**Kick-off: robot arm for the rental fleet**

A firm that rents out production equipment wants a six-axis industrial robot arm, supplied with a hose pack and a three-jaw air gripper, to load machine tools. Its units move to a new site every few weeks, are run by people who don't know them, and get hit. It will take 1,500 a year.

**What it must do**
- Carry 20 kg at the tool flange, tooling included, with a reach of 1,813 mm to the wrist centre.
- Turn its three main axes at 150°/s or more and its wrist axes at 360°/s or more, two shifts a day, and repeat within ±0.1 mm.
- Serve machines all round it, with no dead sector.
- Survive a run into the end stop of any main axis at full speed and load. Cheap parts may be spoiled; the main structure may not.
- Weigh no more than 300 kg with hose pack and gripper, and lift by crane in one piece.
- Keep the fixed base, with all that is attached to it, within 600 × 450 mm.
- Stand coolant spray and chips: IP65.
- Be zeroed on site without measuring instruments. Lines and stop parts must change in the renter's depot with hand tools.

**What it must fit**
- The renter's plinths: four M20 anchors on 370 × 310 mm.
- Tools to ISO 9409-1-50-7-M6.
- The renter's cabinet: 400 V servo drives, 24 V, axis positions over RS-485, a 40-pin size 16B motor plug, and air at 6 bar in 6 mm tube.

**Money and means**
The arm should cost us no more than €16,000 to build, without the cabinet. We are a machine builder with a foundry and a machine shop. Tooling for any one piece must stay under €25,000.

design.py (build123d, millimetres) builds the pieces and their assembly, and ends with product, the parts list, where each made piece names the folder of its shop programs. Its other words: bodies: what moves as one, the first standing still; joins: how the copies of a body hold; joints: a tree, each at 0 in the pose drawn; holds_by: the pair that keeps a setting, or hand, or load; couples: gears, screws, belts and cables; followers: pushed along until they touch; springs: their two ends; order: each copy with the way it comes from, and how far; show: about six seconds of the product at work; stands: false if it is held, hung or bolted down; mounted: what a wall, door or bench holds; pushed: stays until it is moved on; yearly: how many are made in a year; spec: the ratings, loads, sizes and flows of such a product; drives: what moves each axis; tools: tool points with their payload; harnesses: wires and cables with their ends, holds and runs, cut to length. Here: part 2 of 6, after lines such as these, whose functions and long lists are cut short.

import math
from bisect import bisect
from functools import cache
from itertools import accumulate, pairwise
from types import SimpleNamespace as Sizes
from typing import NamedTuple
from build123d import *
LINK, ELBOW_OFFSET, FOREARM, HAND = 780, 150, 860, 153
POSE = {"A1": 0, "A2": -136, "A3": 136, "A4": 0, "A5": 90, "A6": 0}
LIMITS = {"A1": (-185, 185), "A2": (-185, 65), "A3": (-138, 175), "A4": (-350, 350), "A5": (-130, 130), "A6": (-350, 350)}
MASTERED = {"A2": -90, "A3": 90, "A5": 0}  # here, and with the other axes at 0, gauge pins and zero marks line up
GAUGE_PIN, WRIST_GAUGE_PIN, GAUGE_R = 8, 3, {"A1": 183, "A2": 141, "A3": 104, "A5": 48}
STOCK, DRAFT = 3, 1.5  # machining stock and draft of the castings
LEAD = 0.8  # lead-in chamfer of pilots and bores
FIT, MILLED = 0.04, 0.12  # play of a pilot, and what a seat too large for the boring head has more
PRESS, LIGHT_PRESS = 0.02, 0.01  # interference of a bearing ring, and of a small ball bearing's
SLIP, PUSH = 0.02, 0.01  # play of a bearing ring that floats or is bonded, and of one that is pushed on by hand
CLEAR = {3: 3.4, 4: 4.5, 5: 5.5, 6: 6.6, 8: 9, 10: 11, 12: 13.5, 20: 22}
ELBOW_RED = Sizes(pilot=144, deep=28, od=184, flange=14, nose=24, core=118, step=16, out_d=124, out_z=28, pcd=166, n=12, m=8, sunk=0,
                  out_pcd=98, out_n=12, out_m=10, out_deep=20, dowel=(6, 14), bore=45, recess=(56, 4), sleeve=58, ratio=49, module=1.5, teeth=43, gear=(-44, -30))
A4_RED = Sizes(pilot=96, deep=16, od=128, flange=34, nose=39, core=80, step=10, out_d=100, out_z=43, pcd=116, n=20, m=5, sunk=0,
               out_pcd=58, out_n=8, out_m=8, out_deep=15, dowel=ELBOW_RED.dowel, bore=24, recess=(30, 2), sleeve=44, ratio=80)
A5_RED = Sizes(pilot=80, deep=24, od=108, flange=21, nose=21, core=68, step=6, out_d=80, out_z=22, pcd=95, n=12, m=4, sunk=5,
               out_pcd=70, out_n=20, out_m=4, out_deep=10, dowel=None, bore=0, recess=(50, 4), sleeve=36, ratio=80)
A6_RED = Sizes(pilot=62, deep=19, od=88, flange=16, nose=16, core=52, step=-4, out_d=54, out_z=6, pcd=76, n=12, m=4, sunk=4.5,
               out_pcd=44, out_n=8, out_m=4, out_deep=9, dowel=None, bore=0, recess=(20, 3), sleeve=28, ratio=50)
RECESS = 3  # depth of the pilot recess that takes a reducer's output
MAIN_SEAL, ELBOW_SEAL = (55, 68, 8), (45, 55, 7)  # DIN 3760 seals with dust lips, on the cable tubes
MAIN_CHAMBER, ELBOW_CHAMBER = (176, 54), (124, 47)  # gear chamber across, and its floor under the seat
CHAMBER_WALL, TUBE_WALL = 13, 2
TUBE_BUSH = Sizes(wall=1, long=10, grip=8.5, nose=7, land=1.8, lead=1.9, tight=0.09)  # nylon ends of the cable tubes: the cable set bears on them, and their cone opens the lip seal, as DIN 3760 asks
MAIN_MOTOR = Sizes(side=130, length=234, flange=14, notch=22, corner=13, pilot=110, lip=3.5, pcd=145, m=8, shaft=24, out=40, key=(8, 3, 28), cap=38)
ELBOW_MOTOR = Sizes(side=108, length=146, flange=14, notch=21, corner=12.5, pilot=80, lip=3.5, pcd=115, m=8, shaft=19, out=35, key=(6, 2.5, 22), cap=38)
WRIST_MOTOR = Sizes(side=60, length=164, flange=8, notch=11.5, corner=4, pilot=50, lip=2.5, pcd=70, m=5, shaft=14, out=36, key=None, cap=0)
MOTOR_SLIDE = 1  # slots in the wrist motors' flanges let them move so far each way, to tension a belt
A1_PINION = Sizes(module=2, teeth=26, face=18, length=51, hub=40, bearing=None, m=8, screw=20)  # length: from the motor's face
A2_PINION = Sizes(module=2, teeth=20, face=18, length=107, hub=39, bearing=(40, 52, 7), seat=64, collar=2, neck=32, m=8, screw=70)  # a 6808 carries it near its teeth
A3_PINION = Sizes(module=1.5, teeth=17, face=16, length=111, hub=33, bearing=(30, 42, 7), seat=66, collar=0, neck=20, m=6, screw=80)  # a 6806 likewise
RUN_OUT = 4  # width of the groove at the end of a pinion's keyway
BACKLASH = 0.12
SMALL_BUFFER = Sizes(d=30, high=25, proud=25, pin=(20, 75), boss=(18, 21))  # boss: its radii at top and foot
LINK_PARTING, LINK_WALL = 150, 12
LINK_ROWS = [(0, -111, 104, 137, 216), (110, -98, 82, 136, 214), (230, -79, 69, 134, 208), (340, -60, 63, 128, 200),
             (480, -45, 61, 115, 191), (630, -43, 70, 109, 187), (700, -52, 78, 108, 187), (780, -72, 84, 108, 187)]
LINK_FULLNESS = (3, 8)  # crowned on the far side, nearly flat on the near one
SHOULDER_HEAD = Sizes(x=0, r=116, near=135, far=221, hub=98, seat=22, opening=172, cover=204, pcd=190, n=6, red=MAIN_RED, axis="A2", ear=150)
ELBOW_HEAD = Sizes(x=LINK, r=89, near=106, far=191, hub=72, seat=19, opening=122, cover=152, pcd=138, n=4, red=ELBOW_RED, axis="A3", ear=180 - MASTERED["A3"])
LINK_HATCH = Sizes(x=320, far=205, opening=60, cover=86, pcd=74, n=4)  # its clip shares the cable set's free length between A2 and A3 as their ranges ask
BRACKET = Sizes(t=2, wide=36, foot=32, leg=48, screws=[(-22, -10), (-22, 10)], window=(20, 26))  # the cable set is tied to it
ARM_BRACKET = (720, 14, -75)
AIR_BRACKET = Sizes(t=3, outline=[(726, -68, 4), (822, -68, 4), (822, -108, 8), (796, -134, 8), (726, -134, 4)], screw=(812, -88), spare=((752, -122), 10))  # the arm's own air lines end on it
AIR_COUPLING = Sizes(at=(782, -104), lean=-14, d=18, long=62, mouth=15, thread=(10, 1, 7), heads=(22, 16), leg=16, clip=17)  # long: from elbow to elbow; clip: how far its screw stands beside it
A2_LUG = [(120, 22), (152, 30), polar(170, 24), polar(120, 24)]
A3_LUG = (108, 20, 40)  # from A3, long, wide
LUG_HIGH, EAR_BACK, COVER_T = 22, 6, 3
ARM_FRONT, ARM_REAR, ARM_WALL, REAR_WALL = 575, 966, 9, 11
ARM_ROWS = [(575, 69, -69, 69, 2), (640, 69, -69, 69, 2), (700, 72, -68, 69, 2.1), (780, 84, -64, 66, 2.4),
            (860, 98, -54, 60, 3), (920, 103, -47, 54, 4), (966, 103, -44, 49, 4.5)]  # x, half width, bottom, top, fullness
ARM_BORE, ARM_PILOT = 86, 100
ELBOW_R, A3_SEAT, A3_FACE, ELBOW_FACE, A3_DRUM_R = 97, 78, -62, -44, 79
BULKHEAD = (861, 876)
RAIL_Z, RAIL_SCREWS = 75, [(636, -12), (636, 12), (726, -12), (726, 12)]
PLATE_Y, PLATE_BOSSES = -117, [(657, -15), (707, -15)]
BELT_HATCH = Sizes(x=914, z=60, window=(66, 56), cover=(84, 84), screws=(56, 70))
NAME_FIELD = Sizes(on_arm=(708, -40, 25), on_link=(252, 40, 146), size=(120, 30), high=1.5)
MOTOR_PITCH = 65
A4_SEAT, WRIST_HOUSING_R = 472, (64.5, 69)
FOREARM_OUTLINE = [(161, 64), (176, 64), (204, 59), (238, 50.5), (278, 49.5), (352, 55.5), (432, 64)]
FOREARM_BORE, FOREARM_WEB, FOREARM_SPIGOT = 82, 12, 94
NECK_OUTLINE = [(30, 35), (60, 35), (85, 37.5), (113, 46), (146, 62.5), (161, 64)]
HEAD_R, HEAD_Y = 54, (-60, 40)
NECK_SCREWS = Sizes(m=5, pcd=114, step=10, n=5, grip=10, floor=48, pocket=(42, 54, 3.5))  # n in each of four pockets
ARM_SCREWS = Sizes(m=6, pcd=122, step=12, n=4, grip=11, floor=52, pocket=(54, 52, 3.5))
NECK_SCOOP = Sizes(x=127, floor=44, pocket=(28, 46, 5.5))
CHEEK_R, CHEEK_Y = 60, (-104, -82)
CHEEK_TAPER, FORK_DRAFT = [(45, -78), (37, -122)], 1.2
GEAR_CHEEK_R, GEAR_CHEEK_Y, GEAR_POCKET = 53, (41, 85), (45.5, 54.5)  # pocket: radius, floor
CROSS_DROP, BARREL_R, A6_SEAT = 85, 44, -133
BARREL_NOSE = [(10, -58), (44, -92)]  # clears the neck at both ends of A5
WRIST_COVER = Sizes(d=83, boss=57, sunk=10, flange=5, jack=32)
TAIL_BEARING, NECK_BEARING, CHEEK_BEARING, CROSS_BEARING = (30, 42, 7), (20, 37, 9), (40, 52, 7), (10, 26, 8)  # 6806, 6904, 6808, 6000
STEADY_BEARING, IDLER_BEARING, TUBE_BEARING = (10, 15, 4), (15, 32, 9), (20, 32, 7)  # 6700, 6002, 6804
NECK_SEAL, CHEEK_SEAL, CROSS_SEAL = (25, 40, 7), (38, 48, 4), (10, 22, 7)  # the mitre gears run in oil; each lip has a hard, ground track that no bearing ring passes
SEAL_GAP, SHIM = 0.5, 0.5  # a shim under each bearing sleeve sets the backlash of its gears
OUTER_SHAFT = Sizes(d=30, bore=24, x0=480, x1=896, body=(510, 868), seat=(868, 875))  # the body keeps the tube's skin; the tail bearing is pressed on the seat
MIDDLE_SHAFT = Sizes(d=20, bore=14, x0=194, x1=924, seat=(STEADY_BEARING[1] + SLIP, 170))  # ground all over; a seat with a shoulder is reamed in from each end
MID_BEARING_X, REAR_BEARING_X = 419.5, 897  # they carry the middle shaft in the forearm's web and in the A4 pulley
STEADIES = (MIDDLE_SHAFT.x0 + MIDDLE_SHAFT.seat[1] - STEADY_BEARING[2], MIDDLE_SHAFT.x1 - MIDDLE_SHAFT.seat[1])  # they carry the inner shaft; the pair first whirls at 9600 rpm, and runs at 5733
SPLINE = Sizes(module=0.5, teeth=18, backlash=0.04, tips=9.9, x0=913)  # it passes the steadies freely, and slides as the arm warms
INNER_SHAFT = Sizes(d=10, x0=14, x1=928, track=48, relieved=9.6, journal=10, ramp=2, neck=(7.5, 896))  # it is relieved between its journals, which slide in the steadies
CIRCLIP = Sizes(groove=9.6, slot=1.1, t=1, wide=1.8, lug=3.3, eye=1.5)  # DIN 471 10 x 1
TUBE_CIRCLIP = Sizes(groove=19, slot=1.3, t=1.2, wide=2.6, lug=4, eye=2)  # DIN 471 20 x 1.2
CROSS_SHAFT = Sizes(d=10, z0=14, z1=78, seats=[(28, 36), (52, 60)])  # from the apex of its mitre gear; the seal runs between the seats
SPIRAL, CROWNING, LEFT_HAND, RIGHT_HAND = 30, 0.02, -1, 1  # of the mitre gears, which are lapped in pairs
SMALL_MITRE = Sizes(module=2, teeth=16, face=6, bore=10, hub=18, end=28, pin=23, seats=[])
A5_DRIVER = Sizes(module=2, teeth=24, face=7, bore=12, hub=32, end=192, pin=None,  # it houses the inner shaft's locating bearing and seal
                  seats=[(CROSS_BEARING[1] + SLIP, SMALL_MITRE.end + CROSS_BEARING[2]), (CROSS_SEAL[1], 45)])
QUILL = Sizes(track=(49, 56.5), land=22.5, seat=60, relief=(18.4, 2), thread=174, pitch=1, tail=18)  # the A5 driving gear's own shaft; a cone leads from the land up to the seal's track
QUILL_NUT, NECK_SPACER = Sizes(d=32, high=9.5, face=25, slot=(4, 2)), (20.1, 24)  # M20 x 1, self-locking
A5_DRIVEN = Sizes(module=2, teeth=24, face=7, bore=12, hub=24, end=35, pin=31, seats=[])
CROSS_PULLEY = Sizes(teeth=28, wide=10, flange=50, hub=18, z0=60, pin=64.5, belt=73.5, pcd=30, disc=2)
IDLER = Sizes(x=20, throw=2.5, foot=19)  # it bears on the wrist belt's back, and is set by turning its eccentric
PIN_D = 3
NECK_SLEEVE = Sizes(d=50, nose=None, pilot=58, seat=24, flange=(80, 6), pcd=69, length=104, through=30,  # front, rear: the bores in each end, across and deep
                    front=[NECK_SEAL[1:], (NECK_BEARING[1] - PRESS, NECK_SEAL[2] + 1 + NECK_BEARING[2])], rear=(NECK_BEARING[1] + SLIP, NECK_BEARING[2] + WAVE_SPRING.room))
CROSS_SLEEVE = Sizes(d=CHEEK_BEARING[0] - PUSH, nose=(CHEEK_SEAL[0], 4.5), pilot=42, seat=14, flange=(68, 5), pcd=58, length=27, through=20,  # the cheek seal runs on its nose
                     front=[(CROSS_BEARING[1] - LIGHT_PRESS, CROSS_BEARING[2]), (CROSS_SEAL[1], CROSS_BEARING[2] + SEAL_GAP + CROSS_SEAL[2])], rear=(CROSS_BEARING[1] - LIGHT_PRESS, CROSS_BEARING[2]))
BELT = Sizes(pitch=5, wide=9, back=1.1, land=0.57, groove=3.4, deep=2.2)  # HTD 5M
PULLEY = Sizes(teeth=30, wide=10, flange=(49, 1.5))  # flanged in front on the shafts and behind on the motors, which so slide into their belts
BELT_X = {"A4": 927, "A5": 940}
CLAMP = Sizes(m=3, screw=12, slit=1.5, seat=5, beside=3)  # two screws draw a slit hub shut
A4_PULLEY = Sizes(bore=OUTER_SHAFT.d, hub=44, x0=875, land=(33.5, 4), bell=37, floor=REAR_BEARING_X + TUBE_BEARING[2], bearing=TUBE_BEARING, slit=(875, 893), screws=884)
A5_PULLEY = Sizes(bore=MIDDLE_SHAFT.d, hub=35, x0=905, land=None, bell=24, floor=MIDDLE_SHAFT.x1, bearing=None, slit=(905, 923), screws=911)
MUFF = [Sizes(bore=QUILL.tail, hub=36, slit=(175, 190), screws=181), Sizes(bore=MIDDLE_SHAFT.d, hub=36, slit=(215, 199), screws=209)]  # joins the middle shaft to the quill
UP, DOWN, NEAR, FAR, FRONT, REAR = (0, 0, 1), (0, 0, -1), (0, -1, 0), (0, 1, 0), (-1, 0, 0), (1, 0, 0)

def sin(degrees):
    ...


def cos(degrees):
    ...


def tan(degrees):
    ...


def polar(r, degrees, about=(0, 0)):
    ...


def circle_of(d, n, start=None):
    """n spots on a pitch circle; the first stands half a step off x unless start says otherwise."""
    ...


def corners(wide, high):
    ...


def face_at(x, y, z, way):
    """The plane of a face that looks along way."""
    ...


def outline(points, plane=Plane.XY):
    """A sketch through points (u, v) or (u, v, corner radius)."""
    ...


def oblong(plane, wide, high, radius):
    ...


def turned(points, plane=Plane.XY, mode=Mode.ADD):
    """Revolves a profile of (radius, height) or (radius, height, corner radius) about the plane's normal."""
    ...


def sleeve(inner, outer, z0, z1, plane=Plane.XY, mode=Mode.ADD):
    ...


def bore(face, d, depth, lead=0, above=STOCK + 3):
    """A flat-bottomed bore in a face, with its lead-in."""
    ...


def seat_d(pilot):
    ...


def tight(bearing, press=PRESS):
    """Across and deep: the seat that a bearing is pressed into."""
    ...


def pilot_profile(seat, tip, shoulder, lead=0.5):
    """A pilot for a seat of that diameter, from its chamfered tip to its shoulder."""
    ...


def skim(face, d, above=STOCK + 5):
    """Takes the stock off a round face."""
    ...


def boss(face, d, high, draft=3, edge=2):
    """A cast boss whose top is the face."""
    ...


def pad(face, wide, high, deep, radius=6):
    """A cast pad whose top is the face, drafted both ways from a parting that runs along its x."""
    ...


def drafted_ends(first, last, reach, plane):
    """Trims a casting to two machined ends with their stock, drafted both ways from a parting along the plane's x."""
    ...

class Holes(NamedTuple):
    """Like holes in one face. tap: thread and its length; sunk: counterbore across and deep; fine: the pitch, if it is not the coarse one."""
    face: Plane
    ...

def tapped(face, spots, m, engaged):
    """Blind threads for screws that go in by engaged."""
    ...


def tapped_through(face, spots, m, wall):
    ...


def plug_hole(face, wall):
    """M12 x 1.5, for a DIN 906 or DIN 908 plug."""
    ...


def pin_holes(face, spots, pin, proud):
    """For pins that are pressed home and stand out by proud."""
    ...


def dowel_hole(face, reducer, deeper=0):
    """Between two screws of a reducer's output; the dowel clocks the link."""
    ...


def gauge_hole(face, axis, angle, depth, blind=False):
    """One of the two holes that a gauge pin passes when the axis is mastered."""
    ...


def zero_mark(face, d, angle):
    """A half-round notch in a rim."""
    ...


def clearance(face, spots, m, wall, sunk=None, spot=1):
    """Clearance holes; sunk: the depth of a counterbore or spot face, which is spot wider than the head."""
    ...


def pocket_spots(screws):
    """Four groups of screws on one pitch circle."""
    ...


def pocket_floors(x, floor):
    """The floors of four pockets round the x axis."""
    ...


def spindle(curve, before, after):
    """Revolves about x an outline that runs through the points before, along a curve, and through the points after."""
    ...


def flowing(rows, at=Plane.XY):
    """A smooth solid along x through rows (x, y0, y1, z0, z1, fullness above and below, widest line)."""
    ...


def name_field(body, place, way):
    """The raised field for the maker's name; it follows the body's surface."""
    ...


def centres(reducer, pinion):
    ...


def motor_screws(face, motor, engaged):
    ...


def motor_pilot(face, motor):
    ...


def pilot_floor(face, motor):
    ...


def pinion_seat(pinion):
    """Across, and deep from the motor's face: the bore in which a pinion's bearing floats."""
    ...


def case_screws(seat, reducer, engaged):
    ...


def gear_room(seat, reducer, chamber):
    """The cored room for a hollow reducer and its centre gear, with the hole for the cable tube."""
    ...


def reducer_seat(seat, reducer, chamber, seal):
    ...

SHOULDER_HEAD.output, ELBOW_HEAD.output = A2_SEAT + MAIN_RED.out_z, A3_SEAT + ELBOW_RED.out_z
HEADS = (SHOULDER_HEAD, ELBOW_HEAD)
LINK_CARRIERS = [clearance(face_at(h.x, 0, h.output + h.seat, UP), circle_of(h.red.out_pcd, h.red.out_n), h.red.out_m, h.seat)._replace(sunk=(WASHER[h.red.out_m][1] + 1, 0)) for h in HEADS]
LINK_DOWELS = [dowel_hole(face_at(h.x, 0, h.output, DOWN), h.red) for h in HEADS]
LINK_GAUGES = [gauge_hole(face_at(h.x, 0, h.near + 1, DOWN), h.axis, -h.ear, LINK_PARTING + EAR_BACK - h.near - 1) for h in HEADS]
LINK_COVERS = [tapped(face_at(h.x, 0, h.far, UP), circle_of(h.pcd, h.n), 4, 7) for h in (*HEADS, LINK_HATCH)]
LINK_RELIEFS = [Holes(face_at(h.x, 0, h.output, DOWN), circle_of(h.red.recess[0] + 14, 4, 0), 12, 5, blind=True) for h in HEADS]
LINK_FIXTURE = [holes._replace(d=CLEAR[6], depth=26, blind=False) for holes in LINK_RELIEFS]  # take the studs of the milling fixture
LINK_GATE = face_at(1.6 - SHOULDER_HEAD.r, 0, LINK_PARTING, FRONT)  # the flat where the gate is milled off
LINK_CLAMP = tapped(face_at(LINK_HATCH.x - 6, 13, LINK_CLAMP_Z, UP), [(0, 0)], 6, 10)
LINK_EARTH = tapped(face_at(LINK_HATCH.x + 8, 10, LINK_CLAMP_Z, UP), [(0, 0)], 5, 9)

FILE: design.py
@cache
def link_arm_outside():
    with BuildPart() as link:
        beam = flowing([(*row, LINK_FULLNESS, LINK_PARTING) for row in LINK_ROWS])
        add(beam)
        add(name_field(beam, NAME_FIELD.on_link, DOWN))
        for h in HEADS:
            hub = h.output - RECESS - STOCK
            turned([(0, hub), (h.hub, hub), (h.hub + 1, h.near), (h.r - 2, h.near, 5), (h.r, LINK_PARTING), (h.r - 3, h.far + STOCK, 10), (0, h.far + STOCK)], face_at(h.x, 0, 0, UP))
            ear = face_at(*polar(GAUGE_R[h.axis] - 12, h.ear, (h.x, 0)), LINK_PARTING, DOWN).rotated((0, 0, h.ear))  # for the gauge pin
            for high in (LINK_PARTING - h.near - 1, -EAR_BACK):
                extrude(oblong(ear, 44, 22, 9), high, taper=2)
        boss(face_at(LINK_HATCH.x, 0, LINK_HATCH.far + STOCK, UP), LINK_HATCH.cover + 4, 30, 8)
        for side in (1, -1):  # the lugs that meet the A2 buffers
            extrude(outline([(x, side * y, 6) for x, y in A2_LUG], face_at(0, 0, SHOULDER_HEAD.near + 6, DOWN)), LUG_HIGH + 6, taper=5)
            fillet(link.faces(Select.LAST).sort_by(Axis.Z)[0].edges(), 3)
        extrude(oblong(face_at(LINK - A3_LUG[0], 0, ELBOW_HEAD.near + 6, DOWN), *A3_LUG[1:], 6), LUG_HIGH, taper=5)
    return link.part


@cache
def link_arm_room():
    w = LINK_WALL
    with BuildPart() as room:
        add(flowing([(x, y0 + w, y1 - w, max(z0 + w, 122), z1 - w, (3, 4), LINK_PARTING + 12) for x, y0, y1, z0, z1 in LINK_ROWS]))
        for h in HEADS:
            floor, hole = h.output + h.seat + 2, h.red.bore / 2 + 1
            turned([(0, h.output - 12), (hole, h.output - 12), (hole, floor - 12), (hole + 10, floor), (h.r - w - 2, floor, 6), (h.r - w - 3, h.far - 15, 6),
                    (h.opening / 2, h.far - 15), (h.opening / 2, h.far + 12), (0, h.far + 12)], face_at(h.x, 0, 0, UP))
        sleeve(2 * ELBOW_RED.bore / 2 + 24, ELBOW_HEAD.opening + 8, 110, ELBOW_HEAD.output + ELBOW_HEAD.seat + 1.5, face_at(LINK, 0, 0, UP), Mode.SUBTRACT)
        sleeve(0, LINK_HATCH.opening, LINK_PARTING + 15, LINK_HATCH.far + 12, face_at(LINK_HATCH.x, 0, 0, UP))
        for holes in (LINK_CLAMP, LINK_EARTH):
            turned([(0, 2), (9, 2), (11, -20), (0, -20)], holes.face, Mode.SUBTRACT)
    return room.part


@cache
def make_link_arm():
    with BuildPart() as link:
        add(link_arm_outside())
        add(link_arm_room(), mode=Mode.SUBTRACT)
        for h in HEADS:
            hub = face_at(h.x, 0, h.output - RECESS, DOWN)
            skim(hub, 2 * h.hub + 6)
            bore(hub, seat_d(h.red.out_d), RECESS, LEAD)
        for h, holes in zip((*HEADS, LINK_HATCH), LINK_COVERS):
            skim(holes.face, h.cover + 36)
        for holes in (LINK_CLAMP, LINK_EARTH):
            skim(holes.face, 22)
        skim(LINK_GATE, 100)
        for holes in (*LINK_CARRIERS, *LINK_COVERS, *LINK_RELIEFS, *LINK_FIXTURE, *LINK_DOWELS, *LINK_GAUGES, LINK_CLAMP, LINK_EARTH):
            holes.cut()
    return link.part


# ================================================================ arm housing
SIDEWAYS = Plane((0, 0, 0), (1, 0, 0), FAR)
A3_SEAT_FACE = face_at(FOREARM, A3_SEAT, -ELBOW_OFFSET, FAR)
A3_MOTOR_FACE = face_at(FOREARM + centres(ELBOW_RED, A3_PINION), A3_FACE, -ELBOW_OFFSET, NEAR)
ARM_FRONT_FACE, ARM_REAR_FACE = face_at(ARM_FRONT, 0, 0, FRONT), face_at(ARM_REAR, 0, 0, REAR)
WRIST_MOTOR_Y = {"A4": -MOTOR_PITCH, "A5": MOTOR_PITCH, "A6": 0}
HATCH_FACE = face_at(BELT_HATCH.x, 0, BELT_HATCH.z, UP)
ELBOW_WINDOW = face_at(FOREARM - ELBOW_R, -8, -ELBOW_OFFSET + 6, FRONT)
A3_STOP_SPOT = polar(A3_LUG[0], 180 + sum(LIMITS["A3"]) / 2)
ARM_A3, ARM_M3 = case_screws(A3_SEAT_FACE, ELBOW_RED, 16), motor_screws(A3_MOTOR_FACE, ELBOW_MOTOR, 16)
ARM_WRIST = clearance(ARM_FRONT_FACE, pocket_spots(ARM_SCREWS), ARM_SCREWS.m, ARM_SCREWS.grip + 1)
ARM_MOTORS = tapped(ARM_REAR_FACE, [(u + y, v) for y in WRIST_MOTOR_Y.values() for u, v in circle_of(WRIST_MOTOR.pcd, 4)], WRIST_MOTOR.m, REAR_WALL)
ARM_RAIL = tapped(face_at(0, 0, RAIL_Z, UP), RAIL_SCREWS, 6, 13)
ARM_PLATE = tapped(face_at(0, PLATE_Y, 0, NEAR), PLATE_BOSSES, 8, 13)
ARM_HATCH = tapped(HATCH_FACE, corners(*BELT_HATCH.screws), 4, 7)
ARM_CLAMP = tapped(Plane(ARM_BRACKET, FAR, DOWN), BRACKET.screws, 5, 8)
ARM_EARTH = tapped_through(face_at(842, ELBOW_FACE + 1, -80, NEAR), [(0, 0)], 5, 10)
ARM_AIR = tapped_through(face_at(0, ELBOW_FACE, 0, NEAR), [AIR_BRACKET.screw, polar(AIR_COUPLING.clip, AIR_COUPLING.lean, AIR_COUPLING.at)], 6, 10.5)
ARM_BUFFER = pin_holes(A3_SEAT_FACE, [A3_STOP_SPOT], SMALL_BUFFER.pin, SMALL_BUFFER.proud)
ARM_FIXTURE = [Holes(face_at(0, ELBOW_FACE, 0, NEAR), [(800, -66), (935, -66)], CLEAR[8], 108),
               Holes(face_at(FOREARM - 86, 0, 0, FRONT), [(-24, 79), (24, 79)], CLEAR[8], 196),
               Holes(face_at(FOREARM + 7, 0, 0, FRONT), [(y, ELBOW_OFFSET + ELBOW_R + 5) for y in (-24, 20)], CLEAR[6], 34)]  # take the studs of the milling fixture
FIXTURE_PLUG = Sizes(size=(CLEAR[8], 12), depths=(18, 182))  # they shut both ends of the fixture hole that crosses the cable way
ARM_RESTS = [face_at(A3_MOTOR_FACE.origin.X + A3_DRUM_R - 3, -15, -ELBOW_OFFSET, REAR), face_at(ARM_ROWS[-2][0] + 10, ARM_ROWS[-2][1] - 2, 0, FAR)]  # it stands on these flats in the fixture
ARM_OIL = plug_hole(face_at(FOREARM + 24, 40, -ELBOW_OFFSET - ELBOW_R - 12, DOWN), 54)
ARM_FILLER = plug_hole(face_at(FOREARM + GAUGE_R["A3"] + 13, 40, -ELBOW_OFFSET, REAR), 57)
ARM_GAUGE = gauge_hole(A3_SEAT_FACE, "A3", 0, 16, True)
MOTOR_BORES = {y: WRIST_MOTOR.pilot + 2 * MOTOR_SLIDE * bool(y) for y in WRIST_MOTOR_Y.values()}
TAIL_SEAT = (face_at(BULKHEAD[1], 0, 0, REAR), TAIL_BEARING[1] + SLIP, BULKHEAD[1] - BULKHEAD[0])


@cache
def arm_housing_outside():
    with BuildPart() as arm:
        rows = [(x, -top, -bottom, -half, half, (n, n), 0) for x, half, bottom, top, n in ARM_ROWS]
        tube = flowing([(rows[0][0] - 2 * STOCK, *rows[0][1:]), *rows[1:-1], (rows[-1][0] + 2 * STOCK, *rows[-1][1:])], SIDEWAYS)
        add(tube)
        drafted_ends(ARM_FRONT, ARM_REAR, 110, Plane.XY)
        add(name_field(tube, NAME_FIELD.on_arm, NEAR))
        turned([(0, ELBOW_FACE), (ELBOW_R - 2, ELBOW_FACE, 12), (ELBOW_R, 0), (ELBOW_R - 2.5, A3_SEAT + STOCK), (0, A3_SEAT + STOCK)], A3_SEAT_FACE.offset(-A3_SEAT))
        turned([(0, STOCK), (A3_DRUM_R - 2, STOCK, 6), (A3_DRUM_R, A3_FACE), (A3_DRUM_R - 2, A3_FACE - 26, 16), (40, A3_FACE - 56), (0, A3_FACE - 56)], A3_MOTOR_FACE)
        loft([oblong(face_at(FOREARM + 8, y, -80, FAR), long, 130, 20) for y, long in ((-40, 160), (-32, 178), (0, 182), (52, 178), (62, 160))], ruled=True)  # web under the tube
        for x in {x for x, y in RAIL_SCREWS}:
            pad(face_at(x, 0, RAIL_Z + STOCK, UP), 24, 42, 24)
        pad(HATCH_FACE.offset(STOCK), BELT_HATCH.cover[0] + 6, BELT_HATCH.cover[1] + 2, 24)
        pad(face_at(ARM_BRACKET[0], 0, ARM_BRACKET[2] - STOCK, DOWN), BRACKET.wide, 32, 22)
        for place in ARM_PLATE.places(STOCK):
            boss(Plane(place), 22, 60)
        (u, v), (top, foot) = A3_STOP_SPOT, SMALL_BUFFER.boss
        turned([(0, STOCK), (top, STOCK), (foot, -A3_SEAT), (0, -A3_SEAT - 8)], Plane(A3_SEAT_FACE.location * Pos(u + 3, v)))
        loft([oblong(face_at(ARM_OIL.face.origin.X, y, ARM_OIL.face.origin.Z + 20, FAR), 30 + grow, 40 + grow, 6) for y, grow in ((-38, 0), (0, 2), (56, -1))], ruled=True)  # drain boss
        loft([oblong(face_at(ARM_FILLER.face.origin.X - 18, y, -ELBOW_OFFSET, FAR), 36 + grow, 28 + grow, 6) for y, grow in ((0, 2), (A3_SEAT + STOCK, -2))])  # for filler and gauge pin
    return arm.part


@cache
def arm_shaft_room():
    w = ARM_WALL
    with BuildPart() as room:
        rows = [(x, 15 - top, -bottom - w, w - half, half - w, (n, n), 0) for x, half, bottom, top, n in ARM_ROWS[2:]]
        add(flowing([(652, -44, 44, -44, 44, (2, 2), 0), *rows[:-1], (ARM_REAR - REAR_WALL, *rows[-1][1:])], SIDEWAYS))
        sleeve(0, 260, *BULKHEAD, Plane.YZ, Mode.SUBTRACT)
        sleeve(0, ARM_BORE, ARM_FRONT - 12, 660, Plane.YZ)
        turned([(0, BULKHEAD[0] - 1), (24, BULKHEAD[0] - 1), (18.5, BULKHEAD[0] + 6), (18.5, BULKHEAD[1] + 1), (0, BULKHEAD[1] + 1)], Plane.YZ)  # its cone leads the tail bearing in
        for y in WRIST_MOTOR_Y.values():
            sleeve(0, WRIST_MOTOR.pilot - 5, -REAR_WALL - 2, 12, face_at(ARM_REAR, y, 0, REAR))
    return room.part


@cache
def arm_elbow_room():
    with BuildPart() as room:
        gear_room(A3_SEAT_FACE, ELBOW_RED, ELBOW_CHAMBER)
        extrude(oblong(ELBOW_WINDOW.offset(25), 54, 64, 14), -25 - ELBOW_R - 21)  # the cable way out of A3
        back = A3_SEAT_FACE.offset(-ELBOW_CHAMBER[1] - CHAMBER_WALL)
        with BuildSketch(back):
            Circle(ELBOW_R - 14)
        extrude(amount=ELBOW_FACE + 10 - back.origin.Y)
        sleeve(0, A3_PINION.bearing[1] + 10, A3_FACE - back.origin.Y - 1, 0, A3_MOTOR_FACE, Mode.SUBTRACT)
        turned([(0, 2), (ELBOW_RED.bore / 2 + 2.5, 2), (ELBOW_RED.bore / 2 - 1, -TUBE_BUSH.nose), (0, -TUBE_BUSH.nose)], back)  # clears the tube's bush
    return room.part


@cache
def make_arm_housing():
    with BuildPart() as arm:
        add(arm_housing_outside())
        add(arm_shaft_room(), mode=Mode.SUBTRACT)
        add(arm_elbow_room(), mode=Mode.SUBTRACT)
        skim(ARM_FRONT_FACE, 150)
        bore(ARM_FRONT_FACE, ARM_PILOT, 5, LEAD)
        extrude(oblong(ARM_REAR_FACE, 230, 116, 10), 8, mode=Mode.SUBTRACT)
        for y, d in MOTOR_BORES.items():
            bore(face_at(ARM_REAR, y, 0, REAR), d, REAR_WALL + 1, LEAD)
        bore(*TAIL_SEAT, above=2)
        for rest in ARM_RESTS:
            skim(rest, 120)
        skim(A3_SEAT_FACE, 2 * ELBOW_R + 2)
        for holes in (ARM_BUFFER, ARM_GAUGE):
            skim(Plane(holes.places()[0]), 42)
        reducer_seat(A3_SEAT_FACE, ELBOW_RED, ELBOW_CHAMBER, ELBOW_SEAL)
        skim(A3_MOTOR_FACE, 2 * A3_DRUM_R + 4)
        motor_pilot(A3_MOTOR_FACE, ELBOW_MOTOR)
        bore(A3_MOTOR_FACE, *pinion_seat(A3_PINION))
        bore(pilot_floor(A3_MOTOR_FACE, ELBOW_MOTOR), pinion_seat(A3_PINION)[0], 2, LEAD, 1)
        bore(A3_MOTOR_FACE, 30, A3_SEAT - A3_FACE - ELBOW_CHAMBER[1] + 4)
        for x in {x for x, y in RAIL_SCREWS}:
            skim(face_at(x, 0, RAIL_Z, UP), 56)
        extrude(oblong(HATCH_FACE, BELT_HATCH.cover[0] + 16, BELT_HATCH.cover[1] + 16, 10), 8, mode=Mode.SUBTRACT)
        extrude(oblong(HATCH_FACE, *BELT_HATCH.window, 10), -30, mode=Mode.SUBTRACT)
        skim(face_at(ARM_BRACKET[0], 0, ARM_BRACKET[2], DOWN), 50)
        for place in ARM_PLATE.places():
            skim(Plane(place), 28)
        skim(ARM_EARTH.face, 16)
        for floor in pocket_floors(ARM_FRONT + ARM_SCREWS.grip + ARM_SCREWS.pocket[0] / 2, ARM_SCREWS.floor):
            extrude(oblong(floor, *ARM_SCREWS.pocket), 25, mode=Mode.SUBTRACT)
        for holes in (ARM_A3, ARM_M3, ARM_WRIST, ARM_MOTORS, ARM_RAIL, ARM_PLATE, ARM_HATCH, ARM_CLAMP, ARM_BUFFER, ARM_OIL, ARM_FILLER, ARM_GAUGE, ARM_EARTH, ARM_AIR, *ARM_FIXTURE):
            holes.cut()
    return arm.part


# ================================================================ wrist housing, forearm and neck
A4_SEAT_FACE = face_at(A4_SEAT, 0, 0, FRONT)
A4_OUTPUT = A4_SEAT - A4_RED.out_z
NECK_JOINT, NECK_RECESS = FOREARM_OUTLINE[0][0], 5 + SHIM
WRIST_HOUSING_A4 = case_screws(A4_SEAT_FACE, A4_RED, 11)
WRIST_HOUSING_ARM = tapped(face_at(ARM_FRONT, 0, 0, REAR), pocket_spots(ARM_SCREWS), ARM_SCREWS.m, 14)
WRIST_HOUSING_OIL = plug_hole(face_at(A4_SEAT + 24, 0, -WRIST_HOUSING_R[1], DOWN), 20)  # lets out what the A4 reducer's seal loses
FOREARM_CARRIER = clearance(face_at(A4_OUTPUT - FOREARM_WEB, 0, 0, FRONT), circle_of(A4_RED.out_pcd, A4_RED.out_n), A4_RED.out_m, FOREARM_WEB, sunk=0, spot=7)
FOREARM_NECK = clearance(face_at(NECK_JOINT, 0, 0, FRONT), pocket_spots(NECK_SCREWS), NECK_SCREWS.m, NECK_SCREWS.grip + 1)
FOREARM_REAR = face_at(A4_OUTPUT + RECESS, 0, 0, REAR)
FOREARM_DOWEL, FOREARM_MARK = dowel_hole(FOREARM_REAR.offset(-RECESS), A4_RED), zero_mark(FOREARM_REAR, A4_RED.od, 180)
MID_SEAT = (TUBE_BEARING[1] + SLIP, RECESS + FOREARM_WEB + 2)  # the middle shaft's bearing floats in it
FOREARM_CORED, CHEEK_CORED = TUBE_BEARING[1] - 2 * STOCK, CHEEK_SEAL[1] - 4
NECK_REAR, A5_SEAT_FACE, HEAD_FAR = face_at(NECK_JOINT, 0, 0, REAR), face_at(0, HEAD_Y[0], 0, NEAR), face_at(0, HEAD_Y[1], 0, FAR)
NECK_FOREARM = tapped(NECK_REAR, pocket_spots(NECK_SCREWS), NECK_SCREWS.m, 10)
NECK_SLEEVE_HOLES = tapped(NECK_REAR.offset(-NECK_RECESS), circle_of(NECK_SLEEVE.pcd, 4), 4, 10)
NECK_A5 = case_screws(A5_SEAT_FACE, A5_RED, 9)
NECK_GAUGE = gauge_hole(A5_SEAT_FACE, "A5", MASTERED["A5"], 8, True)

NECK_OIL = [plug_hole(face_at(*(Vector(side) * HEAD_R), side), 19) for side in (FRONT, DOWN)]  # filler and drain
CHEEK_SEAL_SEAT = (CHEEK_SEAL[1], CHEEK_BEARING[2] + CHEEK_SEAL[2] + 2)


@cache
def wrist_housing_outside():
    with BuildPart() as housing:
        front, rear = WRIST_HOUSING_R
        turned([(0, A4_SEAT - 6), (front, A4_SEAT - 6), (rear, ARM_FRONT + 10), (0, ARM_FRONT + 10)], Plane.YZ)
        drafted_ends(A4_SEAT, ARM_FRONT + 4, rear + 1, Plane.XZ)
    return housing.part


@cache
def wrist_housing_room():
    with BuildPart() as room:
        r = A4_RED.pilot / 2 - STOCK
        turned([(0, A4_SEAT - 12), (r, A4_SEAT - 12), (r, A4_SEAT + 14), (56, A4_SEAT + 22, 6), (58, ARM_FRONT - 36, 6), (ARM_BORE / 2, ARM_FRONT - 20),
                (ARM_BORE / 2, ARM_FRONT + 16), (0, ARM_FRONT + 16)], Plane.YZ)
    return room.part


@cache
def make_wrist_housing():
    with BuildPart() as housing:
        add(wrist_housing_outside())
        add(wrist_housing_room(), mode=Mode.SUBTRACT)
        skim(A4_SEAT_FACE, 150)
        bore(A4_SEAT_FACE, A4_RED.pilot, A4_RED.deep + 3, LEAD)
        spigot(face_at(ARM_FRONT, 0, 0, REAR), ARM_PILOT - FIT)
        for holes in (WRIST_HOUSING_A4, WRIST_HOUSING_ARM, WRIST_HOUSING_OIL):
            holes.cut()
    return housing.part


def spigot(face, d, high=4):
    """Turns a face, and leaves a spigot standing on it."""
    turned([(0, high), (d / 2 - LEAD, high), (d / 2, high - LEAD), (d / 2, 0), (80, 0), (80, high + 10), (0, high + 10)], face, Mode.SUBTRACT)


@cache
def forearm_outside():
    with BuildPart() as tube:
        (x0, r0), (x1, r1) = FOREARM_OUTLINE[0], FOREARM_OUTLINE[-1]
        spindle(FOREARM_OUTLINE, [(x0 - 10, 0), (x0 - 10, r0)], [(x1 + 6, r1), (x1 + 6, 0)])
        drafted_ends(x0 - 4, x1, r1 + 2, Plane.XZ)
    return tube.part


@cache
def forearm_room():
    with BuildPart() as room:
        web = A4_OUTPUT - FOREARM_WEB - 2
        turned([(0, NECK_JOINT - 16), (FOREARM_BORE / 2, NECK_JOINT - 16), (FOREARM_BORE / 2, 280), (53, web, 6),
                (FOREARM_CORED / 2 + 5, web), (FOREARM_CORED / 2, web + 8), (FOREARM_CORED / 2, A4_OUTPUT + 16), (0, A4_OUTPUT + 16)], Plane.YZ)  # its cone leads the bearing in
    return room.part


@cache
def make_forearm():
    with BuildPart() as tube:
        add(forearm_outside())
        add(forearm_room(), mode=Mode.SUBTRACT)
        skim(FOREARM_REAR, 150)
        bore(FOREARM_REAR, A4_RED.out_d, RECESS, LEAD)
        bore(FOREARM_REAR, *MID_SEAT)
        spigot(FOREARM_NECK.face, FOREARM_SPIGOT - FIT)
        for floor in pocket_floors(NECK_JOINT + NECK_SCREWS.grip + NECK_SCREWS.pocket[0] / 2, NECK_SCREWS.floor):
            extrude(oblong(floor, *NECK_SCREWS.pocket), 25, mode=Mode.SUBTRACT)
        for holes in (FOREARM_CARRIER, FOREARM_NECK, FOREARM_DOWEL, FOREARM_MARK):
            holes.cut()
    return tube.part


@cache
def neck_outside():
    with BuildPart() as neck:
        x1, r1 = NECK_OUTLINE[-1]
        spindle(NECK_OUTLINE, [(NECK_OUTLINE[0][0], 0)], [(x1 + 6, r1), (x1 + 6, 0)])
        drafted_ends(0, x1, r1 + 2, Plane.XZ)
        with BuildPart():
            near, far = HEAD_Y
            sleeve(0, 2 * HEAD_R, near - 6, far + 10, Plane((0, 0, 0), FRONT, FAR))
            drafted_ends(near, far + 3, HEAD_R + 1, Plane.YZ)
        fillet(neck.edges().filter_by(lambda e: e.geom_type != GeomType.CIRCLE and 35 < e.bounding_box().min.X and e.bounding_box().max.X < HEAD_R + 1), 6)
    return neck.part


@cache
def neck_room():
    with BuildPart() as room:
        sleeve(0, NECK_SLEEVE.pilot - 5, 0, NECK_JOINT + 16, Plane.YZ)
        turned([(0, HEAD_Y[0] - 16), (A5_RED.pilot / 2 - STOCK, HEAD_Y[0] - 16), (A5_RED.pilot / 2 - STOCK, 28, 8), (CHEEK_CORED / 2, 28), (CHEEK_CORED / 2, HEAD_Y[1] + 16), (0, HEAD_Y[1] + 16)], Plane((0, 0, 0), FRONT, FAR))
    return room.part


@cache
def make_neck():
    with BuildPart() as neck:
        add(neck_outside())
        add(neck_room(), mode=Mode.SUBTRACT)
        skim(NECK_REAR, 150)
        bore(NECK_REAR, FOREARM_SPIGOT, NECK_RECESS, LEAD)
        bore(NECK_SLEEVE_HOLES.face, NECK_SLEEVE.pilot, NECK_SLEEVE.seat + 1, LEAD)
        skim(A5_SEAT_FACE, 2 * HEAD_R + 8)
        bore(A5_SEAT_FACE, A5_RED.pilot, A5_RED.deep + 1, LEAD)
        skim(HEAD_FAR, 2 * HEAD_R + 8, 10)
        bore(HEAD_FAR, *tight(CHEEK_BEARING), 0.5)
        bore(HEAD_FAR, *CHEEK_SEAL_SEAT)
        for floor in pocket_floors(NECK_SCOOP.x, NECK_SCOOP.floor):
            extrude(oblong(floor, *NECK_SCOOP.pocket), 25, mode=Mode.SUBTRACT)
        for holes in (NECK_FOREARM, NECK_SLEEVE_HOLES, NECK_A5, NECK_GAUGE, *NECK_OIL):
            holes.cut()
    return neck.part


# ================================================================ swivel fork
CHEEK_FACE, GEAR_RIM, A6_SEAT_FACE = face_at(0, CHEEK_Y[0], 0, NEAR), face_at(0, GEAR_CHEEK_Y[1], 0, FAR), face_at(0, 0, A6_SEAT, DOWN)
GEAR_FLOOR = face_at(0, GEAR_POCKET[1], 0, FAR)
GEAR_COVER_SPOTS = [*(polar(49, a) for a in (210, 270, 330)), (49, CROSS_DROP / 2), *(polar(49, a, (0, CROSS_DROP)) for a in (30, 90, 150)), (-49, CROSS_DROP / 2)]
FORK_CARRIER = clearance(CHEEK_FACE.offset(-WRIST_COVER.sunk), circle_of(A5_RED.out_pcd, A5_RED.out_n), A5_RED.out_m, CHEEK_Y[1] - CHEEK_Y[0] - WRIST_COVER.sunk)
FORK_SLEEVES = tapped(GEAR_FLOOR, [(u, v + drop) for drop in (0, CROSS_DROP) for u, v in circle_of(CROSS_SLEEVE.pcd, 4)], 4, 7)
FORK_COVER = tapped(GEAR_RIM, GEAR_COVER_SPOTS, 3, 7)
FORK_GAP = outline([(y, z, 8.5) for y, z in ((CHEEK_Y[1], 72), (CHEEK_Y[1], -HEAD_R - 7), (GEAR_CHEEK_Y[0], -HEAD_R - 7), (GEAR_CHEEK_Y[0], 72))], Plane.YZ)
FORK_GAUGE = gauge_hole(CHEEK_FACE, "A5", POSE["A5"], CHEEK_Y[1] - CHEEK_Y[0] + 1)
FORK_GAUGE_CAP = tapped(CHEEK_FACE, FORK_GAUGE.spots, 4, 14)._replace(sunk=(8, 4))
FORK_IDLER = tapped_through(GEAR_FLOOR, [(IDLER.x, CROSS_DROP / 2 + IDLER.throw)], 5, GEAR_POCKET[1] - GEAR_CHEEK_Y[0])
FORK_A6 = case_screws(A6_SEAT_FACE, A6_RED, 8.5)
FORK_OIL = plug_hole(face_at(0, -62, -104, NEAR), 44)._replace(sunk=(22, 0))  # A4 turns it up to fill the A6 gears with oil, and down to drain them


def gear_cheek_outline(face, r):
    with BuildSketch(face) as sketch:
        with Locations((0, CROSS_DROP / 2)):
            SlotCenterToCenter(CROSS_DROP, 2 * r, rotation=90)
    return sketch.sketch


@cache
def swivel_fork_outside():
    with BuildPart() as fork:
        (x1, z1), (x2, z2) = CHEEK_TAPER
        with BuildSketch(face_at(0, -20, 0, NEAR)):
            with BuildLine():
                touch = math.degrees(math.atan2(z2, x2) + math.acos(CHEEK_R / math.hypot(x2, z2)))
                ThreePointArc(polar(CHEEK_R, touch), (0, CHEEK_R), polar(CHEEK_R, 180 - touch))
                Polyline(polar(CHEEK_R, 180 - touch), (-x2, z2), (x2, z2), polar(CHEEK_R, touch))
            make_face()
        extrude(amount=90)
        extrude(outline([(CHEEK_Y[0], 70), (CHEEK_Y[0], z1 - 6, 24), (-56, z2 + 1, 24), (-20, z2 + 1), (-20, 70)], Plane.YZ), 70, both=True, taper=FORK_DRAFT, mode=Mode.INTERSECT)
        fillet(fork.edges().filter_by(lambda e: e.center().Y < -23 and e.bounding_box().size.X + abs(e.center().X) > 1 and not (e.bounding_box().size.Y > 80)), 8)
        with BuildPart():
            extrude(gear_cheek_outline(GEAR_RIM.offset(6), GEAR_CHEEK_R), GEAR_CHEEK_Y[0] - GEAR_CHEEK_Y[1] - 12)
            drafted_ends(*GEAR_CHEEK_Y, GEAR_CHEEK_R + 1, Plane((0, 0, 0), FAR, UP))
        extrude(outline([(CHEEK_Y[1] + STOCK, 70, 1), (CHEEK_Y[1] + STOCK, -HEAD_R - 4, 4), (-44, -HEAD_R - 4, 6), (-16, -105, 1), (-16, 70, 1)], Plane.YZ), 70, both=True, taper=-FORK_DRAFT, mode=Mode.SUBTRACT)
        turned([(0, BARREL_NOSE[0][1]), (*BARREL_NOSE[0], 6), (*BARREL_NOSE[1], 12), (BARREL_R, A6_SEAT - 2.5), (0, A6_SEAT - 4)])
        sleeve(0, 52, -50, GEAR_CHEEK_Y[0], face_at(0, 0, -CROSS_DROP, FAR))
    return fork.part


@cache
def swivel_fork_room():
    with BuildPart() as room:
        r = A6_RED.pilot / 2 - STOCK
        turned([(0, A6_SEAT - 16), (r, A6_SEAT - 16), (r, A6_SEAT + 24, 4), (21.5, A6_SEAT + 30), (21.5, -CROSS_DROP + 8, 6), (0, -CROSS_DROP + 8)])
    return room.part


@cache
def make_swivel_fork():
    with BuildPart() as fork:
        add(swivel_fork_outside())
        add(swivel_fork_room(), mode=Mode.SUBTRACT)
        extrude(FORK_GAP, 70, both=True, mode=Mode.SUBTRACT)
        bore(CHEEK_FACE, WRIST_COVER.d + 1, WRIST_COVER.sunk, LEAD)
        bore(FORK_CARRIER.face, A5_RED.recess[0], FORK_CARRIER.depth + 1, LEAD)
        skim(GEAR_RIM, 300)
        extrude(gear_cheek_outline(GEAR_FLOOR, GEAR_POCKET[0]), 40, mode=Mode.SUBTRACT)
        bore(GEAR_FLOOR, CROSS_SLEEVE.pilot, 16, LEAD)
        bore(face_at(0, GEAR_POCKET[1], -CROSS_DROP, FAR), CROSS_SLEEVE.pilot, GEAR_POCKET[1] - 6, LEAD)
        skim(A6_SEAT_FACE, 2 * BARREL_R + 2, 20)
        bore(A6_SEAT_FACE, A6_RED.pilot, A6_RED.deep + 1, LEAD)
        skim(FORK_OIL.face, FORK_OIL.sunk[0], 45)
        for holes in (FORK_CARRIER, FORK_SLEEVES, FORK_COVER, FORK_A6, FORK_OIL, FORK_GAUGE, FORK_GAUGE_CAP, FORK_IDLER):
            holes.cut()
    return fork.part


# ================================================================ gear teeth
def flank(module, teeth, radii, backlash=BACKLASH):
    """Half the angle of a tooth gap of a 20 degree involute gear, in degrees, at each radius."""
    base = module * teeth / 2 * cos(20)
    involute = lambda r: math.tan(a := math.acos(min(base / r, 1))) - a
    return [math.degrees((math.pi / 2 + backlash / module) / teeth + involute(r) - involute(module * teeth / 2)) for r in radii]


def spur_outline(gear, z, backlash=BACKLASH):
    """A spur gear seen along its axis, with a tooth on x."""
    pitch = gear.module * gear.teeth / 2
    root, tip, step = pitch - 1.25 * gear.module, pitch + gear.module, 360 / gear.teeth
    foot = max(root, pitch * cos(20))
    radii = [foot, (foot + tip) / 2, tip]
    half = flank(gear.module, gear.teeth, radii, backlash)
    edges = []
    for gap in ((k + 0.5) * step for k in range(gear.teeth)):
        spot = lambda r, a: (*polar(r, gap + a), z)
        for side in (-1, 1):
            edges.append(Edge.make_three_point_arc(*(spot(r, side * a) for r, a in zip(radii, half))))
            if foot > root:
                edges.append(Edge.make_line(spot(root, side * half[0]), spot(foot, side * half[0])))
        edges.append(Edge.make_line(spot(root, -half[0]), spot(root, half[0])))
        edges.append(Edge.make_three_point_arc(spot(tip, half[2]), spot(tip, step / 2), spot(tip, step - half[2])))
    return Face(Wire(edges))


def on_cone(distance, rise):
    """Radius and height of a point that lies distance along a mitre gear's pitch cone, and rise above it."""
    return (distance + rise) * cos(45), (distance - rise) * cos(45)


def mitre_cone(gear):
    return gear.module * gear.teeth / 2 / sin(45)


def mitre_gap(gear, hand, share):
    """Root, middle and tip of both flanks of the tooth gap on x, at that share of the way from the apex to the back cone."""
    cone = mitre_cone(gear)
    middle = 1 - gear.face / 2 / cone
    radii = [cone - 1.25 * gear.module, cone, cone + 1.2 * gear.module]
    eased = 2 * CROWNING * ((share - middle) / (1 - middle)) ** 2
    flat = [polar(r, a) for r, a in zip(radii, flank(gear.module, gear.teeth / cos(45), radii, BACKLASH + eased))]
    twist = hand * math.degrees(math.log(share / middle)) * tan(SPIRAL) / sin(45)
    return [[Vector(on_cone(cone, u - cone)[0], side * v, on_cone(cone, u - cone)[1]).rotate(Axis.Z, twist) * share for u, v in flat] for side in (1, -1)]


QUILL.rear = NECK_JOINT - NECK_RECESS + SHIM + NECK_SLEEVE.flange[1] - NECK_BEARING[2]
QUILL.nut = QUILL.rear + NECK_BEARING[2]
QUILL.groove = (QUILL.nut - 0.5 - QUILL.relief[1], QUILL.nut - 0.5)


def quill_profile():
    """From the gear's hub back: the seal's track, the bearings' seats, the nut's thread and the tail."""
    q, (d, _, wide), track, end = QUILL, NECK_BEARING, NECK_SEAL[0] / 2, A5_DRIVER.end
    seat, slide, tail = (d + LIGHT_PRESS) / 2, (d - PUSH) / 2, q.tail / 2
    return [(A5_DRIVER.hub / 2, q.track[0]), (track, q.track[0]), (track, q.track[1]), (q.land / 2, q.seat), (seat, q.seat), (seat, q.seat + wide), (slide, q.seat + wide), (slide, q.groove[1]),
            (d / 2, q.groove[1]), (d / 2, q.thread - d / 2 + tail), (tail, q.thread), (tail, end - 0.5), (tail - 0.5, end)]


def mitre_blank(gear):
    """The turned profile of a mitre gear, from the bore at its dish round to the bore at its hub; the apex is the origin."""
    cone, small = mitre_cone(gear), 1 - gear.face / mitre_cone(gear)
    tip, heel = on_cone(cone, gear.module), on_cone(cone, -1.7 * gear.module)
    toe = on_cone(cone * small, -1.4 * gear.module * small)
    land = gear.bore / 2 + 1.8  # bears on the inner ring of the bearing
    hub = quill_profile() if gear is A5_DRIVER else [(gear.hub / 2, gear.end - 1), (land, gear.end - 1), (land, gear.end)]
    return [(gear.bore / 2, toe[1]), toe, (tip[0] * small, tip[1] * small), tip, heel, (gear.hub / 2, heel[1]), *hub, (gear.bore / 2, gear.end)]


def cross_hole(z, d):
    """The hole for a spring pin, along y through a round piece of diameter d."""
    return Holes(face_at(0, d / 2, z, FAR), [(0, 0)], PIN_D, d + 1)


def clamp_holes(size):
    """For the two screws across the slit of a hub, which go in along y: their counterbored holes and their threads."""
    r, spots = size.hub / 2, circle_of(size.bore + 2 * CLAMP.beside, 2, 0)
    return (clearance(face_at(0, r, size.screws, FAR), spots, CLAMP.m, r, sunk=r - CLAMP.seat, spot=0.5),
            tapped(face_at(0, -CLAMP.slit / 2, size.screws, FAR), spots, CLAMP.m, CLAMP.screw - CLAMP.seat - CLAMP.slit / 2))


def slit_hub(size):
    with Locations((0, 0, sum(size.slit) / 2)):
        Box(size.hub + 1, CLAMP.slit, abs(size.slit[1] - size.slit[0]), mode=Mode.SUBTRACT)
    for holes in clamp_holes(size):
        holes.cut()


# ================================================================ gears, shafts and sleeves
def pinion_profile(pinion, motor):
    """z runs down from the motor's face to the teeth: the hub, the bearing's seat and collar, and a neck for the hob to run out in."""
    steps = [(pinion.hub, -motor.lip - 2.5)]
    if pinion.bearing:
        d, _, wide = pinion.bearing
        end = -pinion.seat - wide
        steps += [(d + PRESS, -pinion.seat), *[(d + 3, end)] * bool(pinion.collar), (pinion.neck, end - pinion.collar)]
    ends = [z for _, z in steps[1:]] + [pinion.face - pinion.length]
    return [(d / 2, z) for (d, top), end in zip(steps, ends) for z in (top, end)]


def pinion_screw(pinion, motor):
    return clearance(face_at(0, 0, -pinion.length, DOWN), [(0, 0)], pinion.m, pinion.length - motor.out, sunk=pinion.m)


def keyway_run_out(motor):
    """Across, from and to: the groove at the blind end of a pinion's bore, in which the keyway's tool runs out."""
    return motor.shaft + 2 * motor.key[1] + 1.5, 1 - motor.out, 1 + RUN_OUT - motor.out


def pinion_of(pinion, motor):
    profile = pinion_profile(pinion, motor)
    with BuildPart() as part:
        turned([(0, profile[0][1]), *profile, (0, profile[-1][1])])
        extrude(spur_outline(pinion, -pinion.length), pinion.face, UP)
        sleeve(0, motor.shaft + 0.02, -motor.out, 0, mode=Mode.SUBTRACT)
        wide, high, long = motor.key  # keyway, DIN 6885
        d, floor, top = keyway_run_out(motor)
        sleeve(0, d, floor, top, mode=Mode.SUBTRACT)
        with Locations((0, 0, floor)):
            Box(motor.shaft / 2 + high + 0.3, wide, motor.out, align=(Align.MIN, Align.CENTER, Align.MIN), mode=Mode.SUBTRACT)
        pinion_screw(pinion, motor).cut()
    return part.part


def make_a1_pinion():
    return pinion_of(A1_PINION, MAIN_MOTOR)


def make_a2_pinion():
    return pinion_of(A2_PINION, MAIN_MOTOR)


def make_a3_pinion():
    return pinion_of(A3_PINION, ELBOW_MOTOR)


def mitre_of(gear, hand):
    def gap_section(along):
        right, left = mitre_gap(gear, hand, 1 - along * gear.face / mitre_cone(gear))
        return Wire([Edge.make_three_point_arc(*right), Edge.make_line(right[2], left[2]), Edge.make_three_point_arc(*left[::-1]), Edge.make_line(left[0], right[0])])

    with BuildPart() as part:
        turned(mitre_blank(gear))
        with PolarLocations(0, gear.teeth):
            add(Solid.make_loft([gap_section(along) for along in (1.2, 0.85, 0.5, 0.15, -0.2)]), mode=Mode.SUBTRACT)
        for d, floor in gear.seats:
            sleeve(0, d, 0, floor, mode=Mode.SUBTRACT)
        if gear.pin:
            cross_hole(gear.pin, gear.hub).cut()
    return part.part


@cache
def make_small_mitre_gear():
    return mitre_of(SMALL_MITRE, LEFT_HAND)


@cache
def make_cross_mitre_gear():
    return mitre_of(SMALL_MITRE, RIGHT_HAND)


def make_a5_driving_gear():
    with BuildPart() as gear:
        add(mitre_of(A5_DRIVER, LEFT_HAND))
        sleeve(QUILL.relief[0], QUILL.land, *QUILL.groove, mode=Mode.SUBTRACT)
    return gear.part


def make_a5_driven_gear():
    return mitre_of(A5_DRIVEN, RIGHT_HAND)


SPACER_LONG = QUILL.rear - QUILL.seat - NECK_BEARING[2]


def make_neck_spacer():
    """The quill's nut clamps both inner rings against it."""
    with BuildPart() as spacer:
        sleeve(*NECK_SPACER, 0, SPACER_LONG)
        chamfer(spacer.edges().filter_by(GeomType.CIRCLE).group_by(SortBy.RADIUS)[-1], 0.3)
    return spacer.part


def make_shaft_muff():
    front, rear = MUFF
    with BuildPart() as muff:
        sleeve(front.bore, front.hub, front.slit[0], rear.slit[0])
        bore(face_at(0, 0, rear.slit[0], UP), rear.bore, rear.slit[0] - MIDDLE_SHAFT.x0, 0.5)
        for clamp in MUFF:
            slit_hub(clamp)
            open_seats(clamp)
    return muff.part


@cache
def make_cross_shaft():
    with BuildPart() as shaft:
        sleeve(0, CROSS_SHAFT.d, CROSS_SHAFT.z0, CROSS_SHAFT.z1)
        chamfer(shaft.edges().filter_by(GeomType.CIRCLE), 0.5)
        for seat in CROSS_SHAFT.seats:
            sleeve(0, CROSS_SHAFT.d + LIGHT_PRESS, *seat)
        for z in (SMALL_MITRE.pin, CROSS_PULLEY.pin):
            cross_hole(z, CROSS_SHAFT.d).cut()
    return shaft.part


CIRCLIP.x = SMALL_MITRE.end + CROSS_BEARING[2]
TUBE_CIRCLIP.grooves = [MID_BEARING_X - TUBE_CIRCLIP.slot, MID_BEARING_X + TUBE_BEARING[2]]


def inner_shaft_profile():
    """What is ground: the seat of gear, bearing and seal, and a journal for each steady."""
    s, middles = INNER_SHAFT, [x + STEADY_BEARING[2] / 2 for x in STEADIES]
    low, high, half = s.relieved / 2, (s.d - PUSH) / 2, s.journal / 2
    journals = [spot for x in middles for spot in ((low, x - half - s.ramp), (high, x - half), (high, x + half), (low, x + half + s.ramp))]
    return [(s.d / 2, s.x0), (s.d / 2, s.track), (low, s.track + s.ramp), *journals, (low, s.neck[1])]


def make_inner_shaft():
    neck, neck_x = INNER_SHAFT.neck
    with BuildPart() as shaft:
        turned([(0, INNER_SHAFT.x0), *inner_shaft_profile(), (neck / 2, neck_x + (INNER_SHAFT.d - neck) / 2), (neck / 2, SPLINE.x0), (0, SPLINE.x0)])
        chamfer(shaft.edges().filter_by(GeomType.CIRCLE).sort_by(Axis.Z)[0], 0.5)
        extrude(spur_outline(SPLINE, SPLINE.x0, SPLINE.backlash), INNER_SHAFT.x1 - SPLINE.x0, UP)
        turned([(neck / 2, INNER_SHAFT.x1), (neck / 2 + 2, INNER_SHAFT.x1), (neck / 2 + 2, INNER_SHAFT.x1 - 2)], mode=Mode.SUBTRACT)
        sleeve(SPLINE.tips, INNER_SHAFT.d + 1, SPLINE.x0, INNER_SHAFT.x1, mode=Mode.SUBTRACT)
        sleeve(CIRCLIP.groove, INNER_SHAFT.d + 1, CIRCLIP.x, CIRCLIP.x + CIRCLIP.slot, mode=Mode.SUBTRACT)
        cross_hole(SMALL_MITRE.pin, INNER_SHAFT.d).cut()
    return shaft.part


def hollow_shaft(tube, d):
    turned([(tube.bore / 2, tube.x0), (d / 2 - 0.5, tube.x0), (d / 2, tube.x0 + 0.5), (d / 2, tube.x1 - 0.5), (d / 2 - 0.5, tube.x1), (tube.bore / 2, tube.x1)])


def make_middle_shaft():
    """Its steadies are set against their shoulders on the bench; it comes off at the muff to renew them."""
    tube = MIDDLE_SHAFT
    with BuildPart() as shaft:
        hollow_shaft(tube, tube.d - PUSH)
        sleeve(tube.bore, tube.d + LIGHT_PRESS, MID_BEARING_X, MID_BEARING_X + TUBE_BEARING[2])
        for x in TUBE_CIRCLIP.grooves:
            sleeve(TUBE_CIRCLIP.groove, tube.d + 1, x, x + TUBE_CIRCLIP.slot, mode=Mode.SUBTRACT)
        for mouth in (face_at(0, 0, tube.x0, DOWN), face_at(0, 0, tube.x1, UP)):
            bore(mouth, *tube.seat, 0.5)
    return shaft.part


def make_outer_shaft():
    tube = OUTER_SHAFT
    with BuildPart() as shaft:
        sleeve(tube.bore, tube.d + 1, *tube.body)
        sleeve(tube.bore, tube.d + PRESS, *tube.seat)
        hollow_shaft(tube, tube.d)
    return shaft.part


def sleeve_screws(size):
    return clearance(face_at(0, 0, size.flange[1], UP), circle_of(size.pcd, 4), 4, size.flange[1])


def sleeve_profile(size):
    r, (flange, t) = (size.pilot - SLIP) / 2, size.flange
    tip, long = size.nose or (size.d, 0)
    step = [(size.d / 2, long + 0.5 - size.length), (size.d / 2 - 0.5, long - size.length), (tip / 2, long - size.length)] if long else []
    return [(flange / 2, t), (flange / 2, 0), (r, 0), (r, r - size.d / 2 - size.seat), (size.d / 2, -size.seat), *step, (tip / 2, 1.5 - size.length), (tip / 2 - LEAD, -size.length)]


def bearing_sleeve(size):
    with BuildPart() as part:
        turned([(size.through / 2, size.flange[1]), *sleeve_profile(size), (size.through / 2, -size.length)])
        bore(face_at(0, 0, size.flange[1], UP), *size.rear, 0.5)
        for seat, lead in zip(size.front, (0.5, 0)):
            bore(face_at(0, 0, -size.length, DOWN), *seat, lead)
        sleeve_screws(size).cut()
    return part.part


def make_neck_sleeve():
    return bearing_sleeve(NECK_SLEEVE)


@cache
def make_cross_sleeve():
    return bearing_sleeve(CROSS_SLEEVE)


def shim_of(size):
    with BuildPart() as shim:
        sleeve(size.pilot + 0.5, size.flange[0], 0, SHIM)
        sleeve_screws(size).cut()
    return shim.part


def make_neck_shim():
    return shim_of(NECK_SLEEVE)


@cache
def make_cross_shim():
    return shim_of(CROSS_SLEEVE)


def pitch_r(pulley):
    return pulley.teeth * BELT.pitch / (2 * math.pi)


def rim_d(pulley):
    return 2 * (pitch_r(pulley) - BELT.land)


PULLEY.start, CROSS_PULLEY.start = 90, -180 / SMALL_MITRE.teeth
A4_PULLEY.belt, A5_PULLEY.belt = BELT_X["A4"], BELT_X["A5"]
A4_PULLEY.windows, A5_PULLEY.windows = [Holes(face_at(0, A4_PULLEY.hub / 2, A5_PULLEY.screws, FAR), clamp_holes(A5_PULLEY)[0].spots, 6.5, 14)], []  # over the screws of the hub inside


def pulley_grooves(z, pulley=PULLEY):
    with BuildSketch(Plane.XY.offset(z - pulley.wide / 2)) as grooves:
        with PolarLocations(rim_d(pulley) / 2 - BELT.deep + 3, pulley.teeth, pulley.start):
            SlotOverall(6, BELT.groove)
    extrude(grooves.sketch, pulley.wide, mode=Mode.SUBTRACT)


CROSS_PULLEY.face = (CROSS_PULLEY.belt - CROSS_PULLEY.wide / 2, CROSS_PULLEY.belt + CROSS_PULLEY.wide / 2)
PULLEY_THREADS = tapped(face_at(0, 0, CROSS_PULLEY.face[1], UP), circle_of(CROSS_PULLEY.pcd, 4, 0), 3, 6)


def cross_pulley_profile():
    p, (back, front) = CROSS_PULLEY, CROSS_PULLEY.face
    land = CROSS_SHAFT.d / 2 + 2
    return [(land, p.z0), (land, p.z0 + 1), (p.hub / 2, p.z0 + 1), (p.hub / 2, back - 1.5), (p.flange / 2, back - 1.5), (p.flange / 2, back), (rim_d(p) / 2, back), (rim_d(p) / 2, front)]


@cache
def make_cross_pulley():
    p = CROSS_PULLEY
    with BuildPart() as pulley:
        turned([(CROSS_SHAFT.d / 2, p.z0), *cross_pulley_profile(), (CROSS_SHAFT.d / 2, p.face[1])])
        pulley_grooves(p.belt, p)
        PULLEY_THREADS.cut()
        cross_hole(p.pin, p.hub).cut()
    return pulley.part


@cache
def make_pulley_disc():
    """Keeps the wrist belt on its pulley, and comes off to change it."""
    with BuildPart() as disc:
        sleeve(CROSS_PULLEY.hub, CROSS_PULLEY.flange, 0, CROSS_PULLEY.disc)
        clearance(Plane.XY.offset(CROSS_PULLEY.disc), PULLEY_THREADS.spots, 3, CROSS_PULLEY.disc).cut()
    return disc.part


IDLER.seat = CROSS_PULLEY.belt - IDLER_BEARING[2] / 2 - GEAR_POCKET[1]
IDLER.high = IDLER.seat + IDLER_BEARING[2]
IDLER_PROFILE = [*pilot_profile(IDLER_BEARING[0] + FIT + LIGHT_PRESS, IDLER.high, IDLER.seat), (IDLER.foot / 2, IDLER.seat), (IDLER.foot / 2, 0)]
IDLER_HOLES = [clearance(Plane.XY.offset(IDLER.high), [(0, IDLER.throw)], 5, IDLER.high), Holes(Plane.XY.offset(IDLER.high), [(0, -4.5)], 3, 5, blind=True)]  # a pin in the second turns it


def make_idler_eccentric():
    with BuildPart() as eccentric:
        turned([(0, IDLER.high), *IDLER_PROFILE, (0, 0)])
        for holes in IDLER_HOLES:
            holes.cut()
    return eccentric.part
